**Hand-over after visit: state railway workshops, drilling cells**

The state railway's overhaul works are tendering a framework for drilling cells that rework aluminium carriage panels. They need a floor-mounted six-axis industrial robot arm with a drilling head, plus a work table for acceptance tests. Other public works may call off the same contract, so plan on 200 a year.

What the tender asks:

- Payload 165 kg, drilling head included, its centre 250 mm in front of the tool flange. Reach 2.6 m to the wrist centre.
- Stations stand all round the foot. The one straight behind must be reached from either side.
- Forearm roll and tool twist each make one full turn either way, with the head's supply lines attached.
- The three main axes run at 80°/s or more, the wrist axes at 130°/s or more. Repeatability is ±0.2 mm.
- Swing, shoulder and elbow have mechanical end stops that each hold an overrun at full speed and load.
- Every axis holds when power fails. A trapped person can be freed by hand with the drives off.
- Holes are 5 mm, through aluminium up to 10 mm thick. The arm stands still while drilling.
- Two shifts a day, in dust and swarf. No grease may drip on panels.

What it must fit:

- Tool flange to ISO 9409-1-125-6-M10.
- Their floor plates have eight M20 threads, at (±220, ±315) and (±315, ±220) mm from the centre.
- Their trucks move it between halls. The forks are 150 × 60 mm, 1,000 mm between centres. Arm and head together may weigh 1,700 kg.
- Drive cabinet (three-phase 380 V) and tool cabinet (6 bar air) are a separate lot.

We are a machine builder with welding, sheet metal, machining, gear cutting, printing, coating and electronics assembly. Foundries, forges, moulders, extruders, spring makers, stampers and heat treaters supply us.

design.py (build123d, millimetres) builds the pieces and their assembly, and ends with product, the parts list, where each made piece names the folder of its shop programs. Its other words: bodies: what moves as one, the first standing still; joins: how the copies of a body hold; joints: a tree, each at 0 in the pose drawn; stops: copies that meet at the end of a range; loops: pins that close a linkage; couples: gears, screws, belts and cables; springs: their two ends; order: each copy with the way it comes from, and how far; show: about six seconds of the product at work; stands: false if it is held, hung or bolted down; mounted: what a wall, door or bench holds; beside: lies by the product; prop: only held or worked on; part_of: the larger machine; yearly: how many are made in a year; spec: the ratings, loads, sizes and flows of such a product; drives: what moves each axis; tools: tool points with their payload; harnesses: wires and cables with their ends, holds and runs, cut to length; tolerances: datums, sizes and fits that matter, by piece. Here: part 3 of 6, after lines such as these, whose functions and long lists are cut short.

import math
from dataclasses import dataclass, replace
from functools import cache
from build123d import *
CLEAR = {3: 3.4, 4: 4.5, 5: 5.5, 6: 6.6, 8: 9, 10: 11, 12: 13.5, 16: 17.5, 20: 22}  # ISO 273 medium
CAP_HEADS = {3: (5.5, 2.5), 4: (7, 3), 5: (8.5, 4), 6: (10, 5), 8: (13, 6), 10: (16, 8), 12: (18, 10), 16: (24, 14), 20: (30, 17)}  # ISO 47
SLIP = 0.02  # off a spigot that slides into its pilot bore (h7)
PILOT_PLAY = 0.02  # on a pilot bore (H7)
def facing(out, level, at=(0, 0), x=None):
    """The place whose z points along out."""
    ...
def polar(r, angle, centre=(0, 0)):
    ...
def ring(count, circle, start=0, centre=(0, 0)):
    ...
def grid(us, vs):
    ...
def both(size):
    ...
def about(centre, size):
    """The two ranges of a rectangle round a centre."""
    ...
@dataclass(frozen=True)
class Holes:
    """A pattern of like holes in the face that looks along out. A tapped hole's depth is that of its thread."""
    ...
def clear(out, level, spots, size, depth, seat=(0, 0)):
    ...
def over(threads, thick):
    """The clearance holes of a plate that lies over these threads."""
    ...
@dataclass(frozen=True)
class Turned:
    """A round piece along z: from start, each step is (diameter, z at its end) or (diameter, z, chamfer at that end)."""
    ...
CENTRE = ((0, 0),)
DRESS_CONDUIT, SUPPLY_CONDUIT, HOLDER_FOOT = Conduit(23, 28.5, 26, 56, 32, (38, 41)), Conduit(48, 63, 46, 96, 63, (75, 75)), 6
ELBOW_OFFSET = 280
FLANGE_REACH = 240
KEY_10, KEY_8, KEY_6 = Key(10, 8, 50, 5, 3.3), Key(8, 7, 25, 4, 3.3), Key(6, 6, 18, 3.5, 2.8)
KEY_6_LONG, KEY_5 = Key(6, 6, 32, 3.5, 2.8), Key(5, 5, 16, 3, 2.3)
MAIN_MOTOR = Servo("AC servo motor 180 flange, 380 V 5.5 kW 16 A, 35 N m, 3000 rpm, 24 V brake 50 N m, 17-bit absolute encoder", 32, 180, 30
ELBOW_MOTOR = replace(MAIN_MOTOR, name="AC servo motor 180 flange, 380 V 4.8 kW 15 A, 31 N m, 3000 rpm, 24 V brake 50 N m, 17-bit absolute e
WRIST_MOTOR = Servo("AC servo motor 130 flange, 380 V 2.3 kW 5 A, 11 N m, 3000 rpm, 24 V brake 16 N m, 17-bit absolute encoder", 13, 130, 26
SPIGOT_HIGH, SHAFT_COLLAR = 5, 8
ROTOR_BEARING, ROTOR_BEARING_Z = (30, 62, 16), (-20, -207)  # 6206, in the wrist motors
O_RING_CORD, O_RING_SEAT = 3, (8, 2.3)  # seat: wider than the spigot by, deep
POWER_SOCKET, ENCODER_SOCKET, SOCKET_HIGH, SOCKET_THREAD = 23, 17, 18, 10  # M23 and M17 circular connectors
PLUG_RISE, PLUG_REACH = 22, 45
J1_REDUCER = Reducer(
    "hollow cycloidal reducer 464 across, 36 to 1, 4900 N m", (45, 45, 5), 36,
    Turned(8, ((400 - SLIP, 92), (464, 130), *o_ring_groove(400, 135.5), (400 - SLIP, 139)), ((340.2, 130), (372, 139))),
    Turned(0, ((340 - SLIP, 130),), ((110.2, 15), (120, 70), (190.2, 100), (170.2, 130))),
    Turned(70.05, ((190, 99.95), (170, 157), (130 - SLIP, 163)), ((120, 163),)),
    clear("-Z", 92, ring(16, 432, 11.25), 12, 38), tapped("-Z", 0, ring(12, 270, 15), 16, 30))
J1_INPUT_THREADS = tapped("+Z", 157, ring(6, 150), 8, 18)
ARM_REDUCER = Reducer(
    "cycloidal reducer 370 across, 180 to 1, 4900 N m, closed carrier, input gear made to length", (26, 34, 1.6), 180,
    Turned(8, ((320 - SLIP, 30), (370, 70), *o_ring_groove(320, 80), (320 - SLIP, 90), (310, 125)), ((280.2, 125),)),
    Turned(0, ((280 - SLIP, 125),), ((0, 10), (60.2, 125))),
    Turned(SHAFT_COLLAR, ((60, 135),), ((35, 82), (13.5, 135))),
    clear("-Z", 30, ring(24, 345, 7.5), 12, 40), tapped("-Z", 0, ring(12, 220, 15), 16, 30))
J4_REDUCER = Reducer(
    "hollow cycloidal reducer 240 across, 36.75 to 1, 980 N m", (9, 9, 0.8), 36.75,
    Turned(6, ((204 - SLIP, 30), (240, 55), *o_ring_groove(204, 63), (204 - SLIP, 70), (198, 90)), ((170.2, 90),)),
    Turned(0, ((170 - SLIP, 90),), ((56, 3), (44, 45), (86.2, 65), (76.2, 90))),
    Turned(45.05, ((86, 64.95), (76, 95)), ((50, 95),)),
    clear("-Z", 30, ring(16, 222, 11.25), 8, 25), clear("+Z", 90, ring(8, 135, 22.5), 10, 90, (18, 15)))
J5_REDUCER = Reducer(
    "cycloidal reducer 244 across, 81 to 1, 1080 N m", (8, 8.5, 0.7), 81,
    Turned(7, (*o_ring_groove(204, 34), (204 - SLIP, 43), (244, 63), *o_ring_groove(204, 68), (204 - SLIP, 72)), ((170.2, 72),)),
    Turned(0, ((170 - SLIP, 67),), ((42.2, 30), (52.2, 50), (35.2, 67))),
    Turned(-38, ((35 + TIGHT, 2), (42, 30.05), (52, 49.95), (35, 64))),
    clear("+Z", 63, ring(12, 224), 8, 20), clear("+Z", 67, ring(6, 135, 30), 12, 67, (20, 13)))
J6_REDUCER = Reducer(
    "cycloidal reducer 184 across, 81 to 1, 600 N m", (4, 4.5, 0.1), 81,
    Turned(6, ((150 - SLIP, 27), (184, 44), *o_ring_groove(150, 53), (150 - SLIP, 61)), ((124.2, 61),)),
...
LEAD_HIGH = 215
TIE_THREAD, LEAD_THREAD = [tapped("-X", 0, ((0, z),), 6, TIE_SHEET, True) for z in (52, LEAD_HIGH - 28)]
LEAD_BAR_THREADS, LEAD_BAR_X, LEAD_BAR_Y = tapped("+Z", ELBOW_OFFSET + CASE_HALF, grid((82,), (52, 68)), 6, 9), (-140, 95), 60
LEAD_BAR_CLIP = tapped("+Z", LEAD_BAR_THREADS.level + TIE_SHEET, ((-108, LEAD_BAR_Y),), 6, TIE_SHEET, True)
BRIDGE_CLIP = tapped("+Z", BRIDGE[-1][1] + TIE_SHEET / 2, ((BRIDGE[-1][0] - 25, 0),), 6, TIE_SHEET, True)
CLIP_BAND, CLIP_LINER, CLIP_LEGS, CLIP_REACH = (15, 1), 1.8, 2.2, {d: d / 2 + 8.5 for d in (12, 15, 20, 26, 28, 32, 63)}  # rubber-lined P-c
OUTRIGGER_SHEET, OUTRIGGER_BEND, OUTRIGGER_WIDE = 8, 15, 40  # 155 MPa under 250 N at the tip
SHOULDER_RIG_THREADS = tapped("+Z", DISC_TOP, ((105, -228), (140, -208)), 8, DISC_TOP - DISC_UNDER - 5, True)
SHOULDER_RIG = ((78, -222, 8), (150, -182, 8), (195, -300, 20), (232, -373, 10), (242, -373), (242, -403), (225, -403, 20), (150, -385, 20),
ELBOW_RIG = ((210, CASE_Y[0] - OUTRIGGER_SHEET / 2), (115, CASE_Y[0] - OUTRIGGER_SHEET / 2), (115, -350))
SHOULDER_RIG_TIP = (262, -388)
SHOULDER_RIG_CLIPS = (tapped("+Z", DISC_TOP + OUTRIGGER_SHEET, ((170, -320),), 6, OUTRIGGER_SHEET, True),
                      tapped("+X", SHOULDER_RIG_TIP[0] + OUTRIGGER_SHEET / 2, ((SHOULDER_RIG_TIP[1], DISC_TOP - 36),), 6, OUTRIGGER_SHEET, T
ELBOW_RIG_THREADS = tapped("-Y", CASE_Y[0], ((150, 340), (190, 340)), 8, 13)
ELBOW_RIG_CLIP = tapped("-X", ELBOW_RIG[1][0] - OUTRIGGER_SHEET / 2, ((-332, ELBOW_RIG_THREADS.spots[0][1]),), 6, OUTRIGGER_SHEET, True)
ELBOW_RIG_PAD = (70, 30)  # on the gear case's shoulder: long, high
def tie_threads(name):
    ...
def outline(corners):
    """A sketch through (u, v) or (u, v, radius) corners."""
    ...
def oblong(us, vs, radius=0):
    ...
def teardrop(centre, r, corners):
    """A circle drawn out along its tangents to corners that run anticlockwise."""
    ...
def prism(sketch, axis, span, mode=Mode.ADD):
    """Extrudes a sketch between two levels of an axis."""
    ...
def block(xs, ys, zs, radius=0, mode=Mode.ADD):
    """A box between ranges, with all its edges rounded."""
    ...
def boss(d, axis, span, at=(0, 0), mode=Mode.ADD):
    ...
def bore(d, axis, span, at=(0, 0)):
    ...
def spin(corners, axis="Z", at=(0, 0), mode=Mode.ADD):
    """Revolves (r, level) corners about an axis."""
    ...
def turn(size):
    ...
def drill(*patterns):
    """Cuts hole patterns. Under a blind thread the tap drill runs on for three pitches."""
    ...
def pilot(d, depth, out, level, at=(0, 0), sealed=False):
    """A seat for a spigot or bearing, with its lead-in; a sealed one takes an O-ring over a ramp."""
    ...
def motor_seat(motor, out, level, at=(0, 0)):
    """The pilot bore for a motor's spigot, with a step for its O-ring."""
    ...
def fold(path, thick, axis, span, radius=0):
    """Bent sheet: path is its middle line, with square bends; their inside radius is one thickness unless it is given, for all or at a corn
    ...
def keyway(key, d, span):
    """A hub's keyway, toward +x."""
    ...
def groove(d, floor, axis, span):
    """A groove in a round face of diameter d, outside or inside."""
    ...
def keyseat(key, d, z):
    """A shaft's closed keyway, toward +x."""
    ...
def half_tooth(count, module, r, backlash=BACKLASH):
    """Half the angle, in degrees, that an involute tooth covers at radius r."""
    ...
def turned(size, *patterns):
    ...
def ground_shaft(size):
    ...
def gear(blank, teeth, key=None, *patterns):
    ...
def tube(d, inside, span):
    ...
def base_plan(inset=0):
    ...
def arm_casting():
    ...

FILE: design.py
def make_lower_arm():
    with BuildPart() as arm:
        add(arm_casting())
        for y, at in ARM_HUBS:
            pilot(ARM_REDUCER.hub, HUB_PILOT, "+Y", y + HUB_PILOT, at)
        pilot(PIN_D, CRANK_Y[1] - CRANK_Y[0], "-Y", CRANK_Y[0], CRANK)
        drill(*ARM_BOLTS, *BRIDGE_THREADS, HOLDER_THREADS, HUB_PLATE_THREADS, ZERO_HOLES["crank"], ZERO_HOLES["arm"])
        with Locations(*ARM_BUFFERS):
            drill(BUFFER_THREAD)
    return arm.part


def case_skin(inset=0):
    """The gear case and the chin under it, from the motors' flange to the front: the crown falls and rounds toward the forearm."""
    half, (_, tip_y, tip_z) = CASE_Y[1] - inset, CHIN_TIP
    sections = []
    for x, (high, radius) in zip((CASE_X[0] + CASE_FLANGE, CASE_X[1] - 3), CASE_CROWN):
        crown = [(y, ELBOW_OFFSET + high - inset, radius - inset) for y in (half, -half)]
        sections.append(Plane.YZ.offset(x) * outline([(-half, tip_z), (tip_y, tip_z), (CHIN_SIDE - inset, CHIN_Z), (half, CASE_CREASE), *crown]))
    return loft(sections, ruled=True)


@cache
def elbow_casting():
    back, front, low, top = CASE_X[0] + CASE_FLANGE, CASE_X[1] - 3, ELBOW_OFFSET - CASE_HALF, ELBOW_OFFSET + CASE_HALF
    axis, (throat, jaw) = (0, ELBOW_OFFSET), CHIN_BACK
    with BuildPart() as case:
        case_skin()
        prism(outline([CHIN_TIP[::2], (front, CHIN_Z), (front, top), (back, top), (back, low), throat, jaw]), "Y", both(CASE_HALF), Mode.INTERSECT)
        fillet(case.faces().sort_by(Axis.X)[-1].edges().filter_by(lambda e: (e @ 0.5).Z > CHIN_Z + 1), 4)
    with BuildPart() as gear_room:
        case_skin(CASE_WALL)
        prism(oblong((back - 6, front - 25), (low + CASE_WALL, top), 6), "Y", CASE_Y, Mode.INTERSECT)
        bore(2 * ELBOW_R, "Y", (CASE_Y[0], ELBOW_SEAT + ELBOW_THREADS.depth + CASE_WALL))  # the reducer's screws stay out of the grease
    with BuildPart() as chin_room:
        case_skin(CASE_WALL)
        chin = [(throat[0] + CASE_WALL, low - 5), (jaw[0] + CASE_WALL, CHIN_Z + 6), (front - 18, CHIN_Z + 6), (front - 18, low - 5)]
        prism(outline([(*c, 10) for c in chin]), "Y", (ELBOW_WALL_Y + 4, CASE_Y[1]), Mode.INTERSECT)
    with BuildPart() as elbow:
        add(case.part)
        prism(teardrop((0, 0), ELBOW_R, [(front - 10, CHIN_Z), (front - 10, low), (CASE_X[0] + 5, low + 55)]), "Y", (CASE_Y[0], ELBOW_WALL_Y - 14))
        spin([(0, ELBOW_SEAT), (ELBOW_R - 1, ELBOW_SEAT), (ELBOW_R - 1, ELBOW_WALL_Y - 14), (ELBOW_R - 15, ELBOW_WALL_Y, 10), (0, ELBOW_WALL_Y)], "Y")
        prism(oblong(*about((0, 0), (PAD_SQUARE, PAD_SQUARE)), 18), "Y", (ELBOW_WALL_Y, J3_PAD))
        boss(ROOT_D - 2, "X", (front - 20, CASE_X[1]), axis)
        prism(oblong(CASE_Y, (low, top), 12), "X", (CASE_X[0], back))
        prism(outline(CASE_PAD), "Y", (CASE_Y[1] - 12, CASE_Y[1]))
        for at in POST_THREADS[1].spots:
            boss(POST_BOSS, "Z", (POST_THREADS[1].level - 40, POST_THREADS[1].level), at)
        prism(oblong(*CASE_LUG, 4), "X", (front, front + CASE_LUG_HIGH))
        inner, outer = J3_STOP_R - BUFFER_LUG_HALF, J3_STOP_R + BUFFER_LUG_HALF
        for angle, sense in J3_STOPS:
            lug = outline([(CASE_Y[0], 0), (J3_LUG_Y, 0), (J3_LUG_Y, -sense * J3_LUG[0], 8), (CASE_Y[0], -sense * J3_LUG[1])])
            add(Rot(0, -angle, 0) * Pos(0, 0, -sense * J3_SEAT_BACK) * prism(lug, "X", (inner, outer), Mode.PRIVATE))
        ear = outline([(ELBOW_R - 20, 45), (outer + 4, 6, 6), (outer + 4, -J3_LUG[1] - 6, 6), (ELBOW_R - 85, -J3_LUG[1] - 6)])
        add(Rot(0, -J3_STOPS[1][0], 0) * Pos(0, 0, -J3_SEAT_BACK) * prism(ear, "Y", (CASE_Y[0], CASE_Y[0] + J3_EAR_THICK), Mode.PRIVATE))
        add([gear_room.part, chin_room.part], mode=Mode.SUBTRACT)
        (near, z), (far, _) = ELBOW_RIG_THREADS.spots
        prism(oblong(*about(((near + far) / 2, z), ELBOW_RIG_PAD), 10), "Y", (CASE_Y[0], CASE_Y[0] + ELBOW_RIG_THREADS.depth + CASE_WALL))
        bore(ROOT_PILOT, "X", (CASE_X[0], CASE_X[0] + 30), axis)
        for name, (y, z) in MOTOR_SPOTS.items():
            bore(CORED_WAYS[name], "X", (CASE_X[0], back + 8), (y, z + ELBOW_OFFSET))
        bore(ROOT_PILOT - 8, "X", (front - 30, CASE_X[1]), axis)
        block((ELBOW_R + 5, front - 18), (CASE_Y[0] + CASE_WALL, 0), (CHIN_Z + 6, low - 5), 10, Mode.SUBTRACT)
        prism(oblong(*CHIN_WINDOW, 12), "X", (front - 20, front), Mode.SUBTRACT)
        spin([(0, ELBOW_SEAT), (REDUCER_ROOM_R, ELBOW_SEAT), (REDUCER_ROOM_R, J3_ROOM, 4), (0, J3_ROOM)], "Y", mode=Mode.SUBTRACT)
        bore(PINION_ROOM, "Y", (J3_ROOM, J3_PAD))
    return elbow.part


def make_elbow_housing():
    with BuildPart() as elbow:
        add(elbow_casting())
        pilot(ARM_REDUCER.body, CASE_PILOT, "-Y", ELBOW_SEAT, sealed=True)
        pilot(ROOT_PILOT + PILOT_PLAY, 28, "+X", CASE_X[1], (0, ELBOW_OFFSET), sealed=True)
        motor_seat(ELBOW_MOTOR, "+Y", J3_PAD)
        drill(ELBOW_THREADS, J3_MOTOR_THREADS, J3_PORTS, CASE_THREADS, ROOT_THREADS, CASE_PORTS, CHIN_THREADS, *POST_THREADS, ELBOW_RIG_THREADS,
              CASE_DOWELS, CASE_FILLER, CASE_DRAIN, CHIN_DRAIN, CASE_LUG_THREAD, ZERO_HOLES["elbow"], tie_threads("J3 leads"), LEAD_BAR_THREADS)
        with Locations(*ELBOW_BUFFERS):
            drill(BUFFER_THREAD)
    return elbow.part


@cache
def forearm_casting():
    with BuildPart() as forearm:
        spin([(0, NOSE_X), *FOREARM_OUTSIDE, (0, BELL_END)], "X")
        with Locations(facing("+X", FOREARM_BEAD[0])):
            Torus(*FOREARM_BEAD[1:])
        spin([(0, BELL_END), *FOREARM_INSIDE, (0, NOSE_X)], "X", mode=Mode.SUBTRACT)
    return forearm.part


def make_forearm():
    with BuildPart() as forearm:
        add(forearm_casting())
        pilot(J4_REDUCER.body, BELL_END - BELL_BORE_X, "+X", BELL_END, sealed=True)
        pilot(*ROLL_SEAL[1:], "+X", BULKHEAD_X[1])
        pilot(CLIP_80.d, NOSE_BEARING_X[1] - NOSE_X, "-X", NOSE_X)
        groove(CLIP_80.d, CLIP_80.groove, "X", CLIP_80.span("-X", NOSE_BEARING_X[0]))
        groove(ROOT_PILOT, ROOT_PILOT - 2 * O_RING_SEAT[1], "X", ROOT_RING_X)
        drill(ROOT_BOLTS, BELL_THREADS, *BELL_PORTS, ZERO_HOLES["bell"])
    return forearm.part


@cache
def wrist_body_casting():
    with BuildPart() as sweep:  # the room that the tilting housing's drum takes at full bend
        spin([(0, -112), (72, -112, 10), (96, -138, 10), (96, -215), (0, -215)])
    with BuildPart() as body:
        spin(NECK, "X")
        block((-RING_R - WRIST_GAP, 0), (RING_Y[0], BARREL[0][1]), both(RING_R), mode=Mode.SUBTRACT)  # the ring passes the neck
        for bend in both(BEND_LIMIT):
            add(Rot(0, bend - 90, 0) * sweep.part, mode=Mode.SUBTRACT)
        spin(BARREL, "Y")
        spin([(0, BODY_BACK), (NECK_BORE / 2 - 3, BODY_BACK), (NECK_BORE / 2 - 3, BODY_BACK + 22), (BEVEL_ROOM / 2 - 1, BODY_BACK + 26), (BEVEL_ROOM / 2 - 1, 44, 42), (0, 44)], "X", mode=Mode.SUBTRACT)
        bore(BEVEL_ROOM, "Y", (BARREL[0][1], -20))
    return body.part

def make_wrist_body():
    with BuildPart() as body:
        add(wrist_body_casting())
        pilot(NECK_BORE, 28, "-X", BODY_BACK)
        pilot(J5_REDUCER.hub, J5_FACE - BARREL[0][1], "-Y", BARREL[0][1])
        pilot(CARTRIDGE_D, 28, "+Y", BODY_LEFT)
        drill(BODY_BOLTS, BODY_DOWELS, BODY_CARRIER_THREADS, BODY_TRUNNION_THREADS, *BODY_PORTS, ZERO_HOLES["barrel"])
    return body.part


@cache
def tilting_housing_casting():
    inner, outer, deep = RING_GROOVE
    with BuildPart() as rim:
        prism(teardrop((0, 0), RING_R, [(x, RING_TAIL[1], 15) for x in both(RING_TAIL[0])]), "Y", (RING_BACK[1], RING_Y[1]))
        fillet(rim.edges().group_by(Axis.Y)[-1], 4)
        spin([(0, RING_Y[0]), (RING_BACK[0], RING_Y[0]), (RING_R - 3, RING_BACK[1]), (0, RING_BACK[1])], "Y")
        spin([(inner, RING_Y[1]), (inner, RING_Y[1] - deep, 3), (outer, RING_Y[1] - deep, 3), (outer, RING_Y[1])], "Y", mode=Mode.SUBTRACT)
    with BuildPart() as housing:
        prism(oblong(both(54), (-160, -117), 12), "Y", (RING_Y[1] - 5, SIDE_Y[0] + 5))
        prism(oblong(both(72), (RING_TAIL[1], -125), 12), "Y", (RING_Y[1] - 5, BARREL[2][1]))
        spin(DRUM)
        bore(2 * (BARREL[1][0] + WRIST_GAP + 1), "Y", (RING_Y[0], BARREL[2][1] + WRIST_GAP))  # the barrel passes the drum
        add(rim.part)
        prism(oblong(both(SIDE_HALF), SIDE_Z, SIDE_CORNER), "Y", SIDE_Y)
        spin([(0, 0), (39, 0, 10), (39, SIDE_Y[0] + 5), (0, SIDE_Y[0] + 5)], "Y", CROSS_AT)
        block(both(SIDE_HALF), (SIDE_Y[1], SIDE_Y[1] + 10), SIDE_Z, mode=Mode.SUBTRACT)
        bore(J5_REDUCER.body - 6, "Y", RING_Y)
        bore(SIDE_BORE, "Y", SIDE_Y)
        bore(60, "Z", (SIDE_Z[0], -128))
        bore(J6_REDUCER.body - 6, "Z", (SIDE_Z[0], DRUM_BORE_TOP - 3))
        bore(CARTRIDGE_D - 6, "Y", (CARTRIDGE_FLOOR + 3, SIDE_Y[1]), CROSS_AT)
    return housing.part


def make_tilting_housing():
    with BuildPart() as housing:
        add(tilting_housing_casting())
        pilot(J5_REDUCER.body, RING_Y[1] - RING_Y[0], "-Y", RING_Y[0], sealed=True)
        pilot(BEND_SEAL[1], BEND_SEAL[2] + 0.5, "+Y", BEND_SEAL_Y + BEND_SEAL[2] + 0.5)
        pilot(*BALL_BEARINGS["61820"][1:3], "+Y", SIDE_Y[1])
        bore(CARTRIDGE_RECESS, "Y", (CARTRIDGE_THREADS.level, SIDE_Y[1]), CROSS_AT)
        pilot(CARTRIDGE_D, CARTRIDGE_THREADS.level - CARTRIDGE_FLOOR, "+Y", CARTRIDGE_THREADS.level, CROSS_AT)
        pilot(J6_REDUCER.body, DRUM_BORE_TOP - SIDE_Z[0], "-Z", SIDE_Z[0], sealed=True)
        drill(RING_THREADS, RING_CLAMP_HOLES, DRUM_THREADS, CARTRIDGE_THREADS, COVER_THREADS, SIDE_DOWELS, *DRUM_PORTS, ZERO_HOLES["ring"], ZERO_HOLES["drum"])
    return housing.part


# ================================================================ base fittings


def make_fork_strap():
    with BuildPart() as strap:
        prism(oblong(STRAP_X, both(STRAP_WIDE / 2)), "Z", (0, STRAP_THICK))
        drill(STRAP_BOLTS)
    return strap.part


def make_fork_pocket():
    with BuildPart() as pocket:
        with BuildSketch(Plane.XZ):
            RectangleRounded(*POCKET[:2], POCKET_RADIUS)
            offset(amount=-POCKET_WALL, mode=Mode.SUBTRACT)
        extrude(amount=POCKET[2] / 2, both=True)
    return pocket.part


def make_cable_tube():
    with BuildPart() as piece:
        turn(CABLE_TUBE)
        groove(TUBE_D, TUBE_D - 2 * O_RING_SEAT[1], "Z", TUBE_RING_Z)
        drill(TUBE_BOLTS)
    return piece.part


def make_stop_slide():
    with BuildPart() as slide:
        prism(oblong(*STOP_SLIDE), "Z", both(STOP_SLIDE_LONG / 2))
        pilot(STOP_BUSH_D, STOP_SLIDE_LONG, "+Z", STOP_SLIDE_LONG / 2)
    return slide.part


def make_stop_rod():
    with BuildPart() as rod:
        add(ground_shaft(STOP_ROD))
        for face in STOP_CLIP_FACES:
            groove(CLIP_40.d, CLIP_40.groove, "Z", CLIP_40.span(*face))
    return rod.part


def make_crush_tube():
    with BuildPart() as piece:
        boss(CRUSH_TUBE, "Z", (0, CRUSH_LONG))
        bore(CRUSH_TUBE - 2 * CRUSH_WALL, "Z", (0, CRUSH_LONG))
        drill(CRUSH_LOCK)
    return piece.part


def make_stop_dog():
    return turned(STOP_DOG)


def make_connector_plate():
    span = (PANEL_Y, PANEL_Y + PANEL_THICK)
    with BuildPart() as plate:
        prism(oblong(*about((0, PANEL_Z), PANEL), 8), "Y", span)
        for x in INLET_X:
            prism(oblong(*about((x, PANEL_Z), INLET_CUT), 2), "Y", span, Mode.SUBTRACT)
        prism(oblong(*about(BOARD_AT, HATCH_WINDOW), 6), "Y", span, Mode.SUBTRACT)
        drill(PANEL_BOLTS, STANDOFF_BOLTS, INLET_THREADS, HATCH_THREADS, BUTTON_HOLES)
    return plate.part


def make_harness_fin():
    with BuildPart() as fin:
        prism(outline(FIN), "X", FIN_X)
        drill(FIN_CLIP, FIN_CLAMP)
    return fin.part


def gasket(centre, size, window, threads):
    with BuildPart() as seal:
        prism(oblong(*about(centre, size), 8) - oblong(*about(centre, window), 8), "Y", (threads.level, threads.level + GASKET))
        drill(over(threads, GASKET))
    return seal.part


def make_plate_gasket():
    return gasket((0, PANEL_Z), PANEL, PANEL_WINDOW, PANEL_THREADS)


def make_hatch_gasket():
    return gasket(BOARD_AT, HATCH, HATCH_WINDOW, HATCH_THREADS)


def make_base_pan():
    with BuildPart() as pan:
        prism(base_plan(BASE_WALL + 2), "Z", PAN_Z)
        drill(PAN_BOLTS, PAN_DRAINS)
    return pan.part


def make_battery_hatch():
    with BuildPart() as hatch:
        prism(oblong(*about(BOARD_AT, HATCH), 8), "Y", (HATCH_BOLTS.level - HATCH_THICK, HATCH_BOLTS.level))
        drill(HATCH_BOLTS)
    return hatch.part


def make_base_board():
    with BuildPart() as board:
        prism(oblong(*about((0, 0), BOARD)), "Z", (0, BOARD_THICK))
        drill(BOARD_HOLES, CELL_HOLES)
    return board.part


def clip_bracket(high, thread):
    mid = TIE_SHEET / 2
    with BuildPart() as bracket:
        fold([(58, mid), (mid, mid), (mid, high)], TIE_SHEET, "Y", both(TIE_WIDE / 2), TIE_BEND)
        drill(TIE_BOLTS, thread)
    return bracket.part


def make_tie_bracket():
    return clip_bracket(TIE_HIGH, TIE_THREAD)


def make_lead_bracket():
    return clip_bracket(LEAD_HIGH, LEAD_THREAD)


def make_lead_bar():
    with BuildPart() as bar:
        prism(oblong(LEAD_BAR_X, (LEAD_BAR_Y - TIE_WIDE / 2 - 3, LEAD_BAR_Y + TIE_WIDE / 2 + 3), 5), "Z", (LEAD_BAR_THREADS.level, LEAD_BAR_CLIP.level))
        drill(over(LEAD_BAR_THREADS, TIE_SHEET), LEAD_BAR_CLIP)
    return bar.part


def make_harness_bridge():
    with BuildPart() as bridge:
        fold(BRIDGE, TIE_SHEET, "Y", both(TIE_WIDE / 2), TIE_BEND)
        drill(BRIDGE_BOLTS, BRIDGE_CLIP)
    return bridge.part


def make_hub_plate():
    with BuildPart() as plate:
        prism(offset(outline(HUB_PLATE_THREADS.spots + HUB_HOLDER_THREADS.spots), HUB_PLATE_EDGE, mode=Mode.PRIVATE), "Y", (HUB_HOLDER_THREADS.level, HOLDER_Y))
        drill(over(HUB_PLATE_THREADS, HUB_PLATE_THICK), HUB_HOLDER_THREADS)
    return plate.part


def make_shoulder_outrigger():
    tip, mid = SHOULDER_RIG_TIP, DISC_TOP + OUTRIGGER_SHEET / 2
    with BuildPart() as rig:
        prism(outline(SHOULDER_RIG), "Z", (DISC_TOP, DISC_TOP + OUTRIGGER_SHEET))
        fold([(tip[0] - 22, mid), (tip[0], mid), (tip[0], mid - 55)], OUTRIGGER_SHEET, "Y", (tip[1] - TIE_WIDE / 2, tip[1] + TIE_WIDE / 2), OUTRIGGER_BEND)
        drill(over(SHOULDER_RIG_THREADS, OUTRIGGER_SHEET), *SHOULDER_RIG_CLIPS)
    return rig.part


def make_elbow_outrigger():
    z = ELBOW_RIG_THREADS.spots[0][1]
    with BuildPart() as rig:
        fold(ELBOW_RIG, OUTRIGGER_SHEET, "Z", (z - OUTRIGGER_WIDE / 2, z + OUTRIGGER_WIDE / 2), OUTRIGGER_BEND)
        drill(over(ELBOW_RIG_THREADS, OUTRIGGER_SHEET), ELBOW_RIG_CLIP)
    return rig.part


# ================================================================ gears and shafts


def make_swing_wheel():
    return gear(J1_WHEEL, J1_WHEEL_TEETH, None, J1_WHEEL_BOLTS)


def make_swing_pinion():
    return gear(J1_PINION, J1_PINION_TEETH, MAIN_MOTOR.key)


def make_roll_pinion():
    return gear(PINIONS["J4"], PINION_TEETH["J4"], WRIST_MOTOR.key)


def make_bend_pinion():
    return gear(PINIONS["J5"], PINION_TEETH["J5"], WRIST_MOTOR.key)


def make_twist_pinion():
    return gear(PINIONS["J6"], PINION_TEETH["J6"], WRIST_MOTOR.key)


def make_roll_wheel():
    return gear(WHEELS["J4"], WHEEL_TEETH["J4"], KEY_8)


def make_bend_wheel():
    return gear(WHEELS["J5"], WHEEL_TEETH["J5"], KEY_6)


def make_twist_wheel():
    return gear(WHEELS["J6"], WHEEL_TEETH["J6"], KEY_5)


def make_wrist_spur():
    return gear(SPUR, SPUR_TEETH, KEY_5)


def make_wrist_idler():
    with BuildPart() as idler:
        add(gear(IDLER, SPUR_TEETH))
        groove(CLIP_32.d, CLIP_32.groove, "Z", CLIP_32.span("-Z", IDLER_FACE))
    return idler.part


def drive_shaft(axis):
    size, (key, levels), (clip, faces) = SHAFTS[axis], SHAFT_KEYS[axis], SHAFT_CLIPS[axis]
    with BuildPart() as shaft:
        add(ground_shaft(size))
        for z in levels:
            keyseat(key, size.d, z)
        for face in faces.values():
            groove(size.d, clip.groove, "Z", clip.span(*face))
    return shaft.part


def make_roll_tube():
    return drive_shaft("J4")


def make_bend_tube():
    with BuildPart() as shaft:
        add(drive_shaft("J5"))
        drill(*BEND_TUBE_SEATS)
        r, floor = BEND_TUBE_SEATS[1].d / 2, SHAFTS["J5"].end - BALL_BEARINGS["6902"][2]
        spin([(0, floor), (r + 1, floor), (r, floor - 0.6), (0, floor - 0.6)], mode=Mode.SUBTRACT)
    return shaft.part


def make_twist_shaft():
    return drive_shaft("J6")


def make_cross_shaft():
    with BuildPart() as shaft:
        turn(CROSS_SHAFT)
        for z in CROSS_KEYS:
            keyseat(KEY_5, SMALL_MITRE.bore, z)
        groove(CLIP_15.d, CLIP_15.groove, "Z", CLIP_15.span("+Z", SPUR.end))
    return shaft.part


def make_shaft_steady():
    return turned(STEADY)


def thrust_ring(size):
    return tube(size.outside[0][0], *size.bores, (size.start, size.end))


def make_short_thrust_ring():
    return thrust_ring(SHORT_RING)


def make_long_thrust_ring():
    return thrust_ring(LONG_RING)


def make_large_thrust_ring():
    return thrust_ring(LARGE_RING)


def make_large_washer():
    return turned(LARGE_WASHER)


def make_small_washer():
    return turned(SMALL_WASHER)


def motor_plate_plan():
    (right, left), (y, z) = MOTOR_PLATE_Y, MOTOR_PLATE_NOTCH
    corners = [(right, z), (y, z), (y, -CASE_HALF), (left, -CASE_HALF), (left, CASE_HALF), (right, CASE_HALF)]
    return outline([(*c, 12) for c in corners])


def make_motor_plate():
    with BuildPart() as plate:
        prism(motor_plate_plan(), "X", MOTOR_PLATE_X)
        for axis, at in MOTOR_SPOTS.items():
            bore(PINION_WAYS[axis], "X", MOTOR_PLATE_X, at)
            motor_seat(WRIST_MOTOR, "-X", MOTOR_PLATE_X[0], at)
        bore(TWIST_RELIEF[0], "X", (MOTOR_PLATE_X[1] - TWIST_RELIEF[1], MOTOR_PLATE_X[1]))
        drill(MOTOR_PLATE_BOLTS, MOTOR_PLATE_DOWELS, WRIST_MOTOR_THREADS, tie_threads("motors"))
    return plate.part


# ================================================================ balancer


def make_balancer_shell():
    with BuildPart() as shell:
        add(tube(SHELL_D, SHELL_BORE, SHELL_Z))
        for out, level in zip(("-Z", "+Z"), SHELL_Z):
            pilot(SHELL_SEAT, SHELL_SEAT_DEEP, out, level)
        for side in (-1, 1):
            bore(TRUNNION_SEAT, "Y", (side * SHELL_FLAT, side * SHELL_D))
        bore(TRUNNION_BORE, "Y", both(SHELL_D))
        with Locations(*LID_TURNS):
            drill(SHELL_BOLT)
    return shell.part


def make_balancer_head():
    return turned(FRONT_HEAD)


def make_balancer_lid():
    with BuildPart() as lid:
        turn(REAR_LID)
        with Locations(*LID_TURNS):
            drill(LID_THREAD)
        drill(LID_VENT, LID_JACKS)
    return lid.part


def make_balancer_piston():
    with BuildPart() as piston:
        turn(PISTON)
        groove(PISTON_THREAD[0], PISTON_RELIEF[0], "Z", PISTON_RELIEF[1])
        drill(PISTON_LOCK)
    return piston.part


def make_balancer_rod():
    with BuildPart() as rod:
        turn(PULL_ROD)
        for floor, span in ROD_RELIEFS:
            groove(ROD_D, floor, "Z", span)
        drill(TOMMY_HOLE)
    return rod.part


def make_guide_tube():
    return ground_shaft(GUIDE)


def make_trunnion_boss():
    with BuildPart() as piece:
        turn(TRUNNION_BOSS)
        pilot(TRUNNION_BORE, TRUNNION_BOSS.end - TRUNNION_BOSS.start, "+Z", TRUNNION_BOSS.end)
    return piece.part


def make_trunnion_pin():
    return turned(TRUNNION_PIN, TRUNNION_BOLTS)


def make_crank_pin():
    return turned(CRANK_PIN, CRANK_PIN_THREAD)


# ================================================================ wrist


def make_wrist_adapter():
    return turned(ADAPTER, ADAPTER_THREADS, ADAPTER_DOWELS, ADAPTER_CARRIER_THREADS, ZERO_HOLES["adapter"])


def make_wrist_trunnion():
    return turned(WRIST_TRUNNION, WRIST_TRUNNION_BOLTS)


def make_bearing_cartridge():
    return turned(CARTRIDGE, CARTRIDGE_BOLTS)


def make_round_cover():
    return turned(ROUND_COVER, ROUND_COVER_BOLTS, ROUND_COVER_PORT)


@cache
def gear_cover_casting():
    (low, top), (long, deep), joint = SIDE_Z, COVER_SLOPE, SIDE_Y[1]
    with BuildPart() as cover:
        prism(oblong(both(SIDE_HALF), SIDE_Z), "Y", (joint, COVER_Y))
        chamfer(cover.edges().filter_by(Axis.Z).group_by(Axis.Y)[-1], COVER_EDGE)
        prism(outline([(joint, low), (COVER_Y - deep, low), (COVER_Y, low + long), (COVER_Y, top - long), (COVER_Y - deep, top), (joint, top)]), "X", both(SIDE_HALF), Mode.INTERSECT)
        prism(oblong(both(SIDE_HALF), SIDE_Z, SIDE_CORNER), "Y", (joint, COVER_Y), Mode.INTERSECT)
        prism(oblong(*COVER_POCKET, COVER_POCKET_CORNER), "Y", (joint, COVER_FLOOR), Mode.SUBTRACT)
    return cover.part


def make_gear_cover():
    with BuildPart() as cover:
        add(gear_cover_casting())
        for d, level in IDLER_STUD:
            boss(d, "Y", (level, COVER_FLOOR), IDLER_AT)
        for at in (*CENTRE, CROSS_AT):
            bore(HUB_RELIEF[0], "Y", (COVER_FLOOR, HUB_RELIEF[1]), at)
        for corner in grid(both(SIDE_HALF), SIDE_Z):
            bore(COVER_SCALLOP, "Y", (COVER_Y - COVER_BOLTS.seat[1], COVER_Y), corner)
        drill(COVER_BOLTS, COVER_DOWELS, IDLER_THREAD, *COVER_PORTS)
    return cover.part


def make_tool_flange():
    return turned(TOOL_FLANGE, FLANGE_BOLTS, FLANGE_THREADS, FLANGE_DOWEL, ZERO_HOLES["flange"])


# ================================================================ dress of the forearm


def make_forearm_sleeve():
    with BuildPart() as sleeve:
        with BuildSketch(Plane.XZ):
            add(oblong(CLAMP_X, (SLEEVE_R, SLEEVE_R + SLEEVE_THICK)))
        revolve(axis=Axis.X, revolution_arc=SLEEVE_WRAP)
    return sleeve.part

@cache
def saddle_casting():
    (back, front), (under, ear) = CLAMP_X, SADDLE_EAR
    half = [(CLAMP_EAR_Y, under), (CLAMP_EAR_Y, ear, 3), (CLAMP_R, ear, 3), (CLAMP_R, SADDLE_TOP)]
    with BuildPart() as hollow:
        prism(oblong((back + SADDLE_WALL, front - SADDLE_WALL), both(CLAMP_R - SADDLE_WALL), 6), "Z", (SADDLE_FLOOR, SADDLE_TOP))
        bore(2 * CLAMP_R + 2, "X", CLAMP_X)
        for at in SADDLE_THREADS.spots:
            bore(SADDLE_BOSS, "Z", (SADDLE_FLOOR, SADDLE_TOP), at)
    with BuildPart() as saddle:
        prism(outline(half + [(-y, *rest) for y, *rest in half[::-1]]), "X", CLAMP_X)
        add(hollow.part, mode=Mode.SUBTRACT)
        bore(CLAMP_BORE, "X", CLAMP_X)
    return saddle.part


def make_clamp_saddle():
    with BuildPart() as saddle:
        add(saddle_casting())
        drill(CLAMP_THREADS, SADDLE_THREADS)
    return saddle.part


@cache
def cap_casting():
    (ear, top), r = CAP_EAR, CLAMP_BORE / 2
    with BuildPart() as cap:
        boss(2 * CLAMP_R, "X", CLAMP_X)
        block(CLAMP_X, both(CLAMP_R), (0, CLAMP_R), mode=Mode.SUBTRACT)
        half = [(CLAMP_R, 0), (CLAMP_R, ear, 3), (CLAMP_EAR_Y, ear, 2), (CLAMP_EAR_Y, top)]
        prism(outline(half + [(-y, *rest) for y, *rest in half[::-1]]), "X", CLAMP_X)
        bore(CLAMP_BORE, "X", CLAMP_X)
        block(CLAMP_X, both(r), (0, top), mode=Mode.SUBTRACT)
    return cap.part


def make_clamp_cap():
    with BuildPart() as cap:
        add(cap_casting())
        drill(CLAMP_BOLTS)
    return cap.part


def make_elbow_panel():
    with BuildPart() as panel:
        prism(oblong(*CHIN_PANEL, 6), "X", (CHIN_THREADS.level, CHIN_BOLTS.level))
        drill(CHIN_BOLTS, VALVE_THREADS)
    return panel.part


def make_box_carrier():
    (x, _), y, mid = CARRIER_HOLDER[0], CARRIER_EAR[0] + CARRIER_THICK / 2, SADDLE_TOP + CARRIER_THICK / 2
    with BuildPart() as carrier:
        prism(oblong(CARRIER_X, both(CARRIER_HALF), 12), "Z", (SADDLE_TOP, SADDLE_TOP + CARRIER_THICK))
        fold([(0, mid), (y, mid), (y, CARRIER_EAR[1])], CARRIER_THICK, "X", (x - CARRIER_EAR_WIDE / 2, x + CARRIER_EAR_WIDE / 2), CARRIER_BEND)
        drill(over(SADDLE_THREADS, CARRIER_THICK), DRYER_BOLTS, CARRIER_HOLDER_THREADS)
    return carrier.part


def make_box_post():
    return turned(POSTS[0])


def make_long_box_post():
    return turned(POSTS[1])


def lid_holes(box, d, under=0):
    """Two holes low in each end of a box, in the lid or, one sheet further in, in the tray's lips."""
    (back, front), half, (low, _) = box
    return [Holes(out, x, grid(both(half - 30), (low + 18,)), d, BOX_SHEET) for out, x in (("-X", back + under), ("+X", front - under))]


def holder_holes(out, level, at, heading):
    return clear(out, level, DRESS_CONDUIT.spots(at, heading), 6, BOX_SHEET)


def box_tray(box, *patterns):
    (back, front), half, (low, top) = box
    t, floor = BOX_SHEET, low + BOX_SHEET / 2
    with BuildPart() as tray:
        fold([(-half + t / 2, top - t), (-half + t / 2, floor), (half - t / 2, floor), (half - t / 2, top - t)], t, "X", (back + 3 * t, front - 3 * t))
        for side in ((-half, -half + t), (half - t, half)):  # the walls reach on to the lid's ends
            prism(oblong((back + t, front - t), (low + 3 * t, top - t), 1.5 * t), "Y", side)
        fold([(back + 1.5 * t, low + BOX_LIP), (back + 1.5 * t, floor), (front - 1.5 * t, floor), (front - 1.5 * t, low + BOX_LIP)], t, "Y", both(half - 3 * t))
        drill(*lid_holes(box, TAPPING_PILOT, t), *patterns)
    return tray.part


def box_lid(box, *patterns):
    (back, front), half, (low, top) = box
    mid = BOX_SHEET / 2
    with BuildPart() as lid:
        fold([(back + mid, low), (back + mid, top - mid), (front - mid, top - mid), (front - mid, low)], BOX_SHEET, "Y", both(half))
        drill(*lid_holes(box, CLEAR[4]), *patterns)
    return lid.part


def wall_hole(d, out, level, at):
    return Holes(out, level, (at,), d, BOX_SHEET)


def make_front_box():
    return box_tray(FRONT_BOX, FRONT_BOX_BOLTS, DRYER_BOLTS, REGULATOR_BOLTS, wall_hole(GROMMET_HOLE, *BOX_GROMMETS[0]))


def make_front_box_lid():
    return box_lid(FRONT_BOX, *(holder_holes(*holder) for holder in BOX_HOLDERS), *(wall_hole(GROMMET_HOLE, *where) for where in (BLIND_GROMMETS[0], BOX_GROMMETS[1])))


def make_rear_box():
    sockets = [wall_hole(SOCKET_NECK[d] + 0.3, "-Z", REAR_BOX[2][0], (x, SOCKET_Y)) for d, x in BOX_SOCKETS.values()]
    return box_tray(REAR_BOX, *REAR_BOX_BOLTS, wall_hole(SUPPLY_CONDUIT.gland_hole, *BOX_GLAND), *sockets, *(wall_hole(GROMMET_HOLE, *where) for where in BOX_GROMMETS[2:]))


def make_rear_box_lid():
    return box_lid(REAR_BOX, wall_hole(GROMMET_HOLE, *BLIND_GROMMETS[1]))


# ================================================================ drilling head


def make_head_plate():
    with BuildPart() as plate:
        prism(oblong(HEAD_TOP_X, both(HEAD_PLATE_HALF), HEAD_PLATE_CORNER), "Z", (HEAD_UNDER, -FLANGE_REACH))
        pilot(TOOL_FLANGE.bores[-1], -CENTRING_RING.start, "+Z", -FLANGE_REACH)
        drill(HEAD_FLANGE_BOLTS, HEAD_DOWEL, HEAD_TOP_BOLTS, HEAD_TOP_DOWELS)
    return plate.part


def make_centring_ring():
    return turned(CENTRING_RING)


def make_head_spine():
    with BuildPart() as spine:
        prism(oblong(both(HEAD_HALF), (HEAD_FOOT, HEAD_UNDER)), "X", SPINE_X)
        drill(SPINE_BOLTS, FEED_THREADS, *SPINE_THREADS, SPINE_DOWELS, RAIL_DOWELS, HEAD_EARTH, tie_threads("head"))
    return spine.part


def make_head_rib():
    with BuildPart() as rib:
        prism(oblong(RIB_X, (HEAD_FOOT, HEAD_UNDER)), "Y", both(PLATE / 2))
        for span in RIB_WINDOWS:
            prism(oblong(RIB_WINDOW_X, span, RIB_WINDOW_CORNER), "Y", both(PLATE / 2), Mode.SUBTRACT)
        drill(*RIB_THREADS)
    return rib.part


def make_head_floor():
    (left, right), (front, back), _ = LOWER_BOX
    half, gap = HEAD_HALF + COVER_SHEET, 2 * COVER_SHEET
    plan = [(WHITE_X, -half, 3), (left + gap, -half), (left + gap, front + gap, COVER_BEND - COVER_SHEET), (right - gap, front + gap, COVER_BEND - COVER_SHEET),
            (right - gap, back - gap, 3), (left + gap, back - gap, 3), (left + gap, half), (WHITE_X, half, 3)]
    with BuildPart() as floor:
        prism(outline(plan), "Z", (HEAD_FOOT - FLOOR_THICK, HEAD_FOOT))
        prism(oblong(*about(SPINDLE_AT, (SPINDLE_SQUARE + 4, SPINDLE_SQUARE + 4)), 8), "Z", (HEAD_FOOT - FLOOR_THICK, HEAD_FOOT), Mode.SUBTRACT)
        drill(HEAD_FLOOR_BOLTS, STAY_THREADS)
    return floor.part


def slide_slot():
    with BuildSketch(mode=Mode.PRIVATE) as slot:
        with Locations(CARRIAGE_DOWELS.spots[0]):
            SlotOverall(SLIDE_SLOT, CARRIAGE_DOWELS.d)
    return slot.sketch


def make_slide_plate():
    with BuildPart() as plate:
        prism(oblong(*SLIDE_PLATE, SLIDE_CORNER), "X", (SLIDE_X[0], SLIDE_RIB_X))
        for ys in (SLIDE_GROOVE, (SLIDE_RIBS[1], SLIDE_PLATE[0][1])):
            block((SLIDE_X[1], SLIDE_RIB_X), ys, SLIDE_PLATE[1], mode=Mode.SUBTRACT)
        prism(slide_slot(), "X", SLIDE_X, Mode.SUBTRACT)
        drill(SLIDE_BOLTS, SLIDE_DOWEL, SPINDLE_BOLTS)
    return plate.part


def make_column_cover():
    x, y = WHITE_X + COVER_SHEET / 2, HEAD_HALF + COVER_SHEET / 2
    with BuildPart() as cover:
        fold([(UPPER_BOX[0][0], -y), (x, -y), (x, y), (SPINE_X[1], y)], COVER_SHEET, "Z", (HEAD_FOOT, HEAD_UNDER - 0.5))
        drill(*WHITE_BOLTS)
    return cover.part


def middle_lines(box):
    (left, right), (front, back), (low, top) = box
    mid = COVER_SHEET / 2
    return left + mid, right - mid, front + mid, back - mid, (low, top - COVER_SHEET)


def make_spindle_cover():
    left, right, front, back, span = middle_lines(LOWER_BOX)
    with BuildPart() as cover:
        fold([(left, -COLUMN_GAP), (left, front, COVER_BEND), (right, front, COVER_BEND), (right, back), (left, back), (left, COLUMN_GAP)], COVER_SHEET, "Z", span)
        with BuildSketch(Plane.XZ.offset(-back)):
            with Locations(*VENTS):
                SlotOverall(*VENT)
        extrude(amount=COVER_SHEET, both=True, mode=Mode.SUBTRACT)
        drill(*LOWER_COVER_BOLTS)
    return cover.part


def make_spindle_cover_roof():
    (left, right), (front, back), (_, top) = LOWER_BOX
    (near, far), (fore, aft), _ = UPPER_BOX
    opening = [(SPINE_X[1] + 10, COLUMN_GAP), (SPINE_X[1] + 10, aft - 4), (far - 34, aft - 4, 6), (far - 34, fore + 32, 6), (near + 3, fore + 32, 6), (near + 3, -COLUMN_GAP)]
    with BuildPart() as roof:
        prism(outline([(left, -COLUMN_GAP), (left, front, COVER_BEND + COVER_SHEET), (right, front, COVER_BEND + COVER_SHEET), (right, back, 3), (left, back, 3), (left, COLUMN_GAP), *opening]), "Z", (top - COVER_SHEET, top))
        bore(DRESS_CONDUIT.gland_hole, "Z", (top - COVER_SHEET, top), HEAD_GLAND)
    return roof.part


def make_feed_cover():
    left, right, front, back, span = middle_lines(UPPER_BOX)
    with BuildPart() as cover:
        fold([(left, -COLUMN_GAP), (left, front, COVER_BEND), (right, front, COVER_BEND), (right, back - COVER_SHEET / 2)], COVER_SHEET, "Z", span)
        fillet(cover.edges().filter_by(Axis.X).group_by(Axis.Y)[-1].sort_by(Axis.Z)[-1], COVER_SHEET)
        drill(*UPPER_COVER_BOLTS)
    return cover.part


def make_feed_cover_roof():
    (left, right), (front, back), (low, top) = UPPER_BOX
    mid = COVER_SHEET / 2
    with BuildPart() as roof:
        fold([(front, top - mid), (back - mid, top - mid), (back - mid, low)], COVER_SHEET, "X", (SPINE_X[1] + 1, right))
        corners = [(x, front, COVER_BEND + COVER_SHEET) for x in (left + 0.5, right)]
        prism(outline([(SPINE_X[1], back), (SPINE_X[1], 1 - HEAD_HALF), (left + 0.5, 1 - HEAD_HALF), *corners, (right, back)]), "Z", (low, top), Mode.INTERSECT)
    return roof.part


def make_cover_stay():
    mid = STAY_SHEET / 2
    with BuildPart() as stay:
        fold([(42, HEAD_FOOT + mid), (mid, HEAD_FOOT + mid), (mid, STAY_Z[1] + 16)], STAY_SHEET, "X", both(STAY_SPAN / 2 + 16))
        drill(STAY_FOOT_BOLTS, STAY_FACE_THREADS)
    return stay.part


def make_cover_cleat():
    mid = CLEAT_SHEET / 2
    with BuildPart() as cleat:
        fold([(28, mid), (mid, mid), (mid, CLEAT_RISE + 10)], CLEAT_SHEET, "X", both(CLEAT_SPAN / 2 + 8))
        drill(CLEAT_THREADS)
    return cleat.part


# ================================================================ bought parts


@cache
def make_screw(name):
    """ISO 4762 cap screws and ISO 7380 button heads, by their names."""
    kind, size = name.split()
    d, length = map(float, size.lstrip("M").split("x"))
    across, key = CAP_HEADS[d]
    with BuildPart() as screw:
        if kind == "ISO4762":
            high, head = d, [(across / 2, 0), (across / 2, 0.9 * d), (across / 2 - 0.1 * d, d)]
        else:
            high, key, head = 0.55 * d, 0.6 * d, [(0.95 * d, 0), (0.95 * d, 0.1 * d), (0.72 * d, 0.38 * d), (0.4 * d, 0.55 * d)]
        spin([(0, -length), (d / 2 - 0.5, -length), (d / 2, 0.5 - length), (d / 2, 0), *head, (0, high)])
        with BuildSketch(Plane.XY.offset(high)):
            RegularPolygon(key / 2, 6, major_radius=False)
        extrude(amount=-0.55 * high, mode=Mode.SUBTRACT)
    return screw.part


@cache
def make_tapping_screw():
    with BuildPart() as screw:  # pan head, 4.2 x 9.5
        spin([(0, -9.5), (0.4, -9.5), (2.1, -6.14), (2.1, 0), (4, 0), (4, 2), (2.6, 3.5), (0, 3.5)])
        for size in ((4.4, 1), (1, 4.4)):
            block(*about((0, 0), size), (1.6, 3.5), mode=Mode.SUBTRACT)
    return screw.part


@cache
def make_nut(d, flats, high):
    with BuildPart() as nut:
        with BuildSketch():
            RegularPolygon(flats / 2, 6, major_radius=False)
            Circle(d / 2, mode=Mode.SUBTRACT)
        extrude(amount=high)
    return nut.part


@cache
def make_dowel(d, length):
    return turned(Turned(0, ((d, length),)))


@cache
def make_bush(inside, d, length):
    return tube(d, inside, (0, length))


@cache
def make_bearing_ring(size, outer, balls_apart=False):
    """The row of balls goes with the inner ring, unless it is a piece of its own."""
    inside, d, width, _ = BALL_BEARINGS[size]
    land, balls = inside + 0.3 * (d - inside), inside + 0.7 * (d - inside)
    if outer:
        return turned(Turned(0, ((d, width),), ((land + 0.4, 0.25 * width), (balls + 0.02, 0.75 * width), (land + 0.4, width))))
    if balls_apart:
        return turned(Turned(0, ((land, 0.25 * width), (land - 1.2, 0.75 * width), (land, width)), ((inside, width),)))
    return turned(Turned(0, ((land, 0.25 * width + 0.02), (balls, 0.75 * width - 0.02), (land, width)), ((inside, width),)))


def make_bearing_balls(size):
    inside, d, width, _ = BALL_BEARINGS[size]
    return tube(inside + 0.7 * (d - inside), inside + 0.3 * (d - inside) - 1.18, (0.25 * width + 0.02, 0.75 * width - 0.02))


@cache
def make_key(key):
    with BuildPart() as piece:
        with BuildSketch():
            SlotOverall(key.length, key.width)
        extrude(amount=key.height)
    return piece.part


@cache
def make_o_ring(inside):
    with BuildPart() as seal:
        Torus((inside + O_RING_CORD) / 2, O_RING_CORD / 2)
    return seal.part


@cache
def make_headless(d, length):
    """ISO 4026 set screws, and DIN 906 plugs without their taper"""
    with BuildPart() as screw:
        turn(Turned(-length, ((d, 0),)))
        with BuildSketch():
            RegularPolygon(d / 4, 6, major_radius=False)
        extrude(amount=-0.4 * length, mode=Mode.SUBTRACT)
    return screw.part


@cache
def make_circlip(clip):
    """Sprung into its groove, the gap toward -y."""
    floor, side = clip.groove / 2, -1 if clip.in_bore else 1
    across, reach = clip.gap / 2 + clip.eye, floor + side * (clip.lug - clip.eye)
    with BuildPart() as circlip:
        with BuildSketch():
            with Locations((0, side * 0.2 * clip.back)):  # off centre: the ring thins toward its lugs
                edge = Circle(floor + side * 0.8 * clip.back, mode=Mode.PRIVATE)
            seat = Circle(floor, mode=Mode.PRIVATE)
            add(seat - edge if clip.in_bore else edge - seat)
            with Locations(*grid(both(across), (-math.sqrt(reach**2 - across**2),))):
                Circle(0.98 * clip.eye)
                Circle(clip.eye / 2, mode=Mode.SUBTRACT)
            Rectangle(clip.gap, clip.groove, align=(Align.CENTER, Align.MAX), mode=Mode.SUBTRACT)
        extrude(amount=clip.thick)
    return circlip.part


@cache
def make_push_button():
    """The panel's face at z = 0, two solder tabs behind."""
    with BuildPart() as button:
        turn(Turned(7 - BUTTON_DEEP, ((BUTTON_D - 1.5, -15), (BUTTON_D, 0), (BUTTON_D + 2, 2))))
        add(tube(12.4, 12, (0, 2)), mode=Mode.SUBTRACT)
        for x in both(BUTTON_TABS / 2):
            block(*about((x, 0), (0.5, 2.8)), (-BUTTON_DEEP, 7 - BUTTON_DEEP))
    return button.part


@cache
def make_buffer():
    return turned(Turned(-BUFFER_STUD, ((BUFFER_THREAD.d, 0), (*BUFFER, 4))))


@cache
def make_motor(motor):
    half, notch, back = motor.square / 2, motor.circle / math.sqrt(8) - 1.05 * motor.screw, -motor.length
    quarter = [(half, notch - 0.04 * half), (0.96 * half, notch), (notch, notch, 0.9 * motor.screw), (notch, 0.96 * half), (notch - 0.04 * half, half)]
    section = outline([(*tuple(Vector(x, y).rotate(Axis.Z, 90 * k))[:2], *r) for k in range(4) for x, y, *r in quarter])
    with BuildPart() as case:
        prism(oblong(both(half), both(half), 0.18 * half), "Z", (-motor.flange, 0))
        prism(section, "Z", (back, -motor.flange))
        for z in (0.72 * back, -motor.flange - 12):  # seams of the end shields
            prism(oblong(both(half), both(half)) - oblong(both(half - 1), both(half - 1)), "Z", (z - 2, z), Mode.SUBTRACT)
        with BuildSketch(Plane.XY.offset(back)):  # the encoder's cap, with its screws
            RegularPolygon(motor.cap[0] / 2, 8, major_radius=False, rotation=22.5)
        extrude(amount=-motor.cap[1])
        chamfer(case.edges().group_by(Axis.Z)[0], 4)
        for at in ring(4, 0.72 * motor.cap[0], 45):
            boss(0.07 * motor.cap[0], "Z", (back - motor.cap[1] - 2, back), at)
        if motor.eye:
            boss(20, "X", (-half - 6, 2 - half), (0, 0.92 * back))
            with Locations((-half - 18, 0, 0.92 * back)):
                Torus(14, 4)
        boss(motor.spigot - SLIP, "Z", (0, SPIGOT_HIGH))
        for d, place in motor.sockets:
            with Locations(place):
                boss(d, "Z", (-SOCKET_HIGH - 4, 0))
        spin([(r + 0.2 * bool(r), z) for r, z in rotor_profile(motor, 0.2)], mode=Mode.SUBTRACT)
        drill(motor.bolts)
    return case.part


@cache
def make_wrist_motor():
    with BuildPart() as case:
        add(make_motor(WRIST_MOTOR))
        for z in ROTOR_BEARING_Z:
            bore(ROTOR_BEARING[1] + SLIP, "Z", (z - SLIP, z + ROTOR_BEARING[2] + SLIP))
    return case.part


def rotor_profile(motor, play=0):
    """Shaft, magnet drum and brake disc."""
    r, long, neck = motor.shaft[0] / 2, motor.length, motor.shaft[0] / 2 + 4
    corners = [(0, motor.shaft[1]), (r - 1, motor.shaft[1]), (r, motor.shaft[1] - 1), (r, SHAFT_COLLAR), (neck, SHAFT_COLLAR)]
    for size, start, end in ((0.27, 0.15, 0.68), (0.3, 0.8, 0.84)):
        corners += [(neck, play - start * long), (size * motor.square, play - start * long), (size * motor.square, -end * long - play), (neck, -end * long - play)]
    return corners + [(neck, -long - 15 - play), (0, -long - 15 - play)]


@cache
def make_rotor(motor):
    with BuildPart() as rotor:
        spin(rotor_profile(motor))
        keyseat(motor.key, motor.shaft[0], motor.key_at)
        drill(motor.end_thread)
    return rotor.part


@cache
def make_plug(d):
    """An angled circular plug: the socket's mouth at z = 0, the cable leaves along +x."""
    with BuildPart() as plug:
        turn(Turned(-SOCKET_THREAD, ((d + 5, 8), (d + 2, PLUG_RISE + d / 2 + 3, 4)), ((d, 0), (0, PLUG_RISE + d / 2 + 3))))
        spin([(0, 0), (d / 2 - 1, 0), (d / 2 - 1, PLUG_REACH - 16), (d / 2 + 1, PLUG_REACH - 16), (d / 2 + 1, PLUG_REACH, 2), (0, PLUG_REACH)], "X", (0, PLUG_RISE))
    return plug.part


@cache
def make_reducer_case(reducer):
    return turned(reducer.case, reducer.case_bolts)


@cache
def make_reducer_carrier(reducer):
    return turned(reducer.carrier, reducer.carrier_bolts)


def make_swing_reducer_carrier():
    return turned(J1_REDUCER.carrier, J1_REDUCER.carrier_bolts, replace(GREASE_SUMP, out="-Z", level=0, depth=J1_REDUCER.carrier.end))


def make_swing_reducer_input():
    return turned(J1_REDUCER.input, J1_INPUT_THREADS)


@cache
def make_hollow_input(size, key):
    d, to = size.inside[0]
    with BuildPart() as piece:
        turn(size)
        keyway(key, d, (size.start, to))
    return piece.part


def make_solid_input(reducer, mitre, key_at):
    with BuildPart() as piece:
        turn(reducer.input)
        keyseat(mitre.key, mitre.bore, key_at)
    return piece.part


@cache
def make_mitre_gear(mitre):
    """The cone's apex at the origin, the hub toward +z, a tooth on +x."""
    m, pitch_r, slant = mitre.module, mitre.module * mitre.count / 2, math.sqrt(2)
    toe = 1 - mitre.face / (pitch_r * slant)
    root, tip = [(pitch_r + h / slant, pitch_r - h / slant) for h in (-1.25 * m, m)]
    heights = (-1.25 * m, -0.6 * m, 0, 0.55 * m, 1.1 * m)
    flank = [((pitch_r + h / slant) / (pitch_r - h / slant), slant * half_tooth(mitre.count * slant, m, pitch_r * slant + h, 0.1 * m)) for h in heights]
    gap = [polar(r, a) for r, a in flank] + [polar(r, 360 / mitre.count - a) for r, a in flank[::-1]]
    heel = (root[0] - m, root[1] + m)
    near, far = [[(x * z, y * z, z) for x, y in gap] for z in (toe * tip[1] - 1, heel[1] + 1)]
    flanks = [(near[k - 1], near[k], far[k], far[k - 1]) for k in range(len(gap))]
    cutter = Solid(Shell([Face(Wire.make_polygon(corners)) for corners in (near, far, *flanks)]))
    with BuildPart() as wheel:
        spin([(mitre.bore / 2, mitre.front), (toe * heel[0] - 1, mitre.front), (toe * root[0], toe * root[1]), (toe * tip[0], toe * tip[1]), tip, heel, (mitre.hub / 2, heel[1]), (mitre.hub / 2, mitre.back), (mitre.bore / 2, mitre.back)])
        with PolarLocations(0, mitre.count):
            add(cutter, mode=Mode.SUBTRACT)
        keyway(mitre.key, mitre.bore, (0, mitre.back))
        drill(mitre.thread)
    return wheel.part


def make_rod_end():
    eye, wide, reach, shank = ROD_END
    with BuildPart() as end:
        boss(eye, "Y", both(wide / 2))
        spin([(0, -reach), (shank / 2, -reach), (shank / 2, -46), (wide / 2 - 1, -36), (0, -36)])
        Sphere(ROD_END_BALL / 2 + 0.05, mode=Mode.SUBTRACT, rotation=(90, 0, 0))
        drill(ROD_END_THREAD)
    return end.part


def make_rod_end_ball():
    half = CRANK_Y[0] - BALANCER_Y
    with BuildPart() as ball:
        Sphere(ROD_END_BALL / 2, rotation=(90, 0, 0))
        boss(PIN_D + 8, "Y", both(half))
        bore(PIN_D, "Y", both(ROD_END_BALL))
    return ball.part


def spring(name):
    wire, d, *_ = SPRINGS[name]
    return tube(d, d - 2 * wire, (0, SPRING_FITTED[name]))


def make_outer_spring():
    return spring("Outer spring")


def make_inner_spring():
    return spring("Inner spring")


@cache
def make_inlet():
    with BuildPart() as inlet:
        prism(oblong(*about((0, 0), INLET[:2]), 3), "Y", (0, INLET_BOLTS.level))
        prism(oblong(both(INLET[0] / 2), both(46), 5), "Y", (0, INLET[2]))
        prism(oblong(both(INLET[0] / 2 - 4), both(42), 2), "Y", (INLET[2] - 14, INLET[2]), Mode.SUBTRACT)
        prism(oblong(both(INLET_CUT[0] / 2 - 0.5), both(INLET_CUT[1] / 2 - 1), 2), "Y", (-INLET_DEEP, 0))
        drill(INLET_BOLTS)
    return inlet.part


@cache
def make_conduit_holder(conduit):
    r = conduit.high - HOLDER_FOOT
    with BuildPart() as holder:
        prism(oblong(both(14), both(conduit.span / 2 + 8), 5), "Z", (0, HOLDER_FOOT))
        prism(teardrop((0, conduit.high), r, [(y, 1) for y in both(r + 1)]), "X", both(14))
        bore(conduit.outside, "X", both(14), (0, conduit.high))
        drill(conduit.bolts)
    return holder.part


def make_conduit_gland(conduit):
    with BuildPart() as gland:
        turn(Turned(-12, ((conduit.thread, 0), (conduit.flats[0] - 1, GLAND_HIGH, 3)), ((conduit.size + 1, 4), (conduit.outside, GLAND_HIGH))))
        add(make_nut(conduit.thread, conduit.flats[0], 7))
    return gland.part


def make_gland_nut(conduit):
    return make_nut(conduit.thread, conduit.flats[1], 7)


@cache
def make_panel_socket(d):
    collar = [(SOCKET_NECK[d] + 6, SOCKET_COLLAR[d])] if SOCKET_COLLAR[d] else []
    return turned(Turned(-12, ((SOCKET_NECK[d], 0), *collar, (d, SOCKET_MOUTH[d]))))


def make_earth_stud():
    return turned(EARTH_STUD)


@cache
def make_grommet(hole=9):
    return turned(Turned(-BOX_SHEET - 2, ((16, -BOX_SHEET), (GROMMET_HOLE, 0), (20, 4, 2)), ((hole, 4),)))


def clip_loop(d, liner=CLIP_LINER):
    """The radius of a P-clip's band, inside, and the height of its axis."""
    return d / 2 + liner, d / 2 + liner + CLIP_BAND[1]


@cache
def make_p_clip(d, liner=CLIP_LINER):
    """The screw at the origin, the loop toward -x."""
    (wide, thick), (inside, high), x = CLIP_BAND, clip_loop(d, liner), -CLIP_REACH[d]
    r, bend, upper = inside + thick / 2, 2 * thick, CLIP_LEGS - thick / 2
    fall = math.degrees(math.asin((high - upper - bend) / (r + bend)))
    knee = polar(r + bend, -fall, (x, high))
    with BuildPart() as band:
        with BuildLine(Plane.XZ) as path:
            Line((wide / 2, thick / 2), (x, thick / 2))
            CenterArc((x, high), r, -90, -270 - fall)
            CenterArc(knee, bend, 180 - fall, 90 + fall)
            Line((knee[0], upper), (wide / 2, upper))
        with BuildSketch(facing("-X", wide / 2, (0, thick / 2))):
            Rectangle(wide, thick)
        sweep(path=path.line)
        bore(6.4, "Z", (0, CLIP_LEGS))
        fillet(band.edges().filter_by(Axis.Z).group_by(Axis.X)[-1], 0.4 * wide)
    return band.part


@cache
def make_clip_liner(d):
    (wide, _), (inside, high) = CLIP_BAND, clip_loop(d)
    axis = Axis((-CLIP_REACH[d], 0, high), (0, 1, 0))
    with BuildPart() as liner:
        with BuildSketch(Plane.YZ.offset(-CLIP_REACH[d])):
            add(oblong(both(wide / 2 + 1), (high - inside, high - d / 2)))
        revolve(axis=axis, revolution_arc=295)
    return liner.part


@cache
def make_regulator():
    """Its back on y = 0, the air along x, the knob on top, the gauge in front and the bowl below."""
    with BuildPart() as regulator:
        block(both(REGULATOR / 2), (0, REGULATOR), both(REGULATOR / 2), 3)
        spin([(0, -58), (14, -58, 8), (14, 28), (17, 28), (16, 56, 3), (0, 56)], "Z", (0, REGULATOR / 2))
        spin([(0, 30), (7, 30), (7, 44), (21, 44), (21, 62), (18, 62), (18, 60), (0, 60)], "Y")
        drill(REGULATOR_THREADS)
    return regulator.part
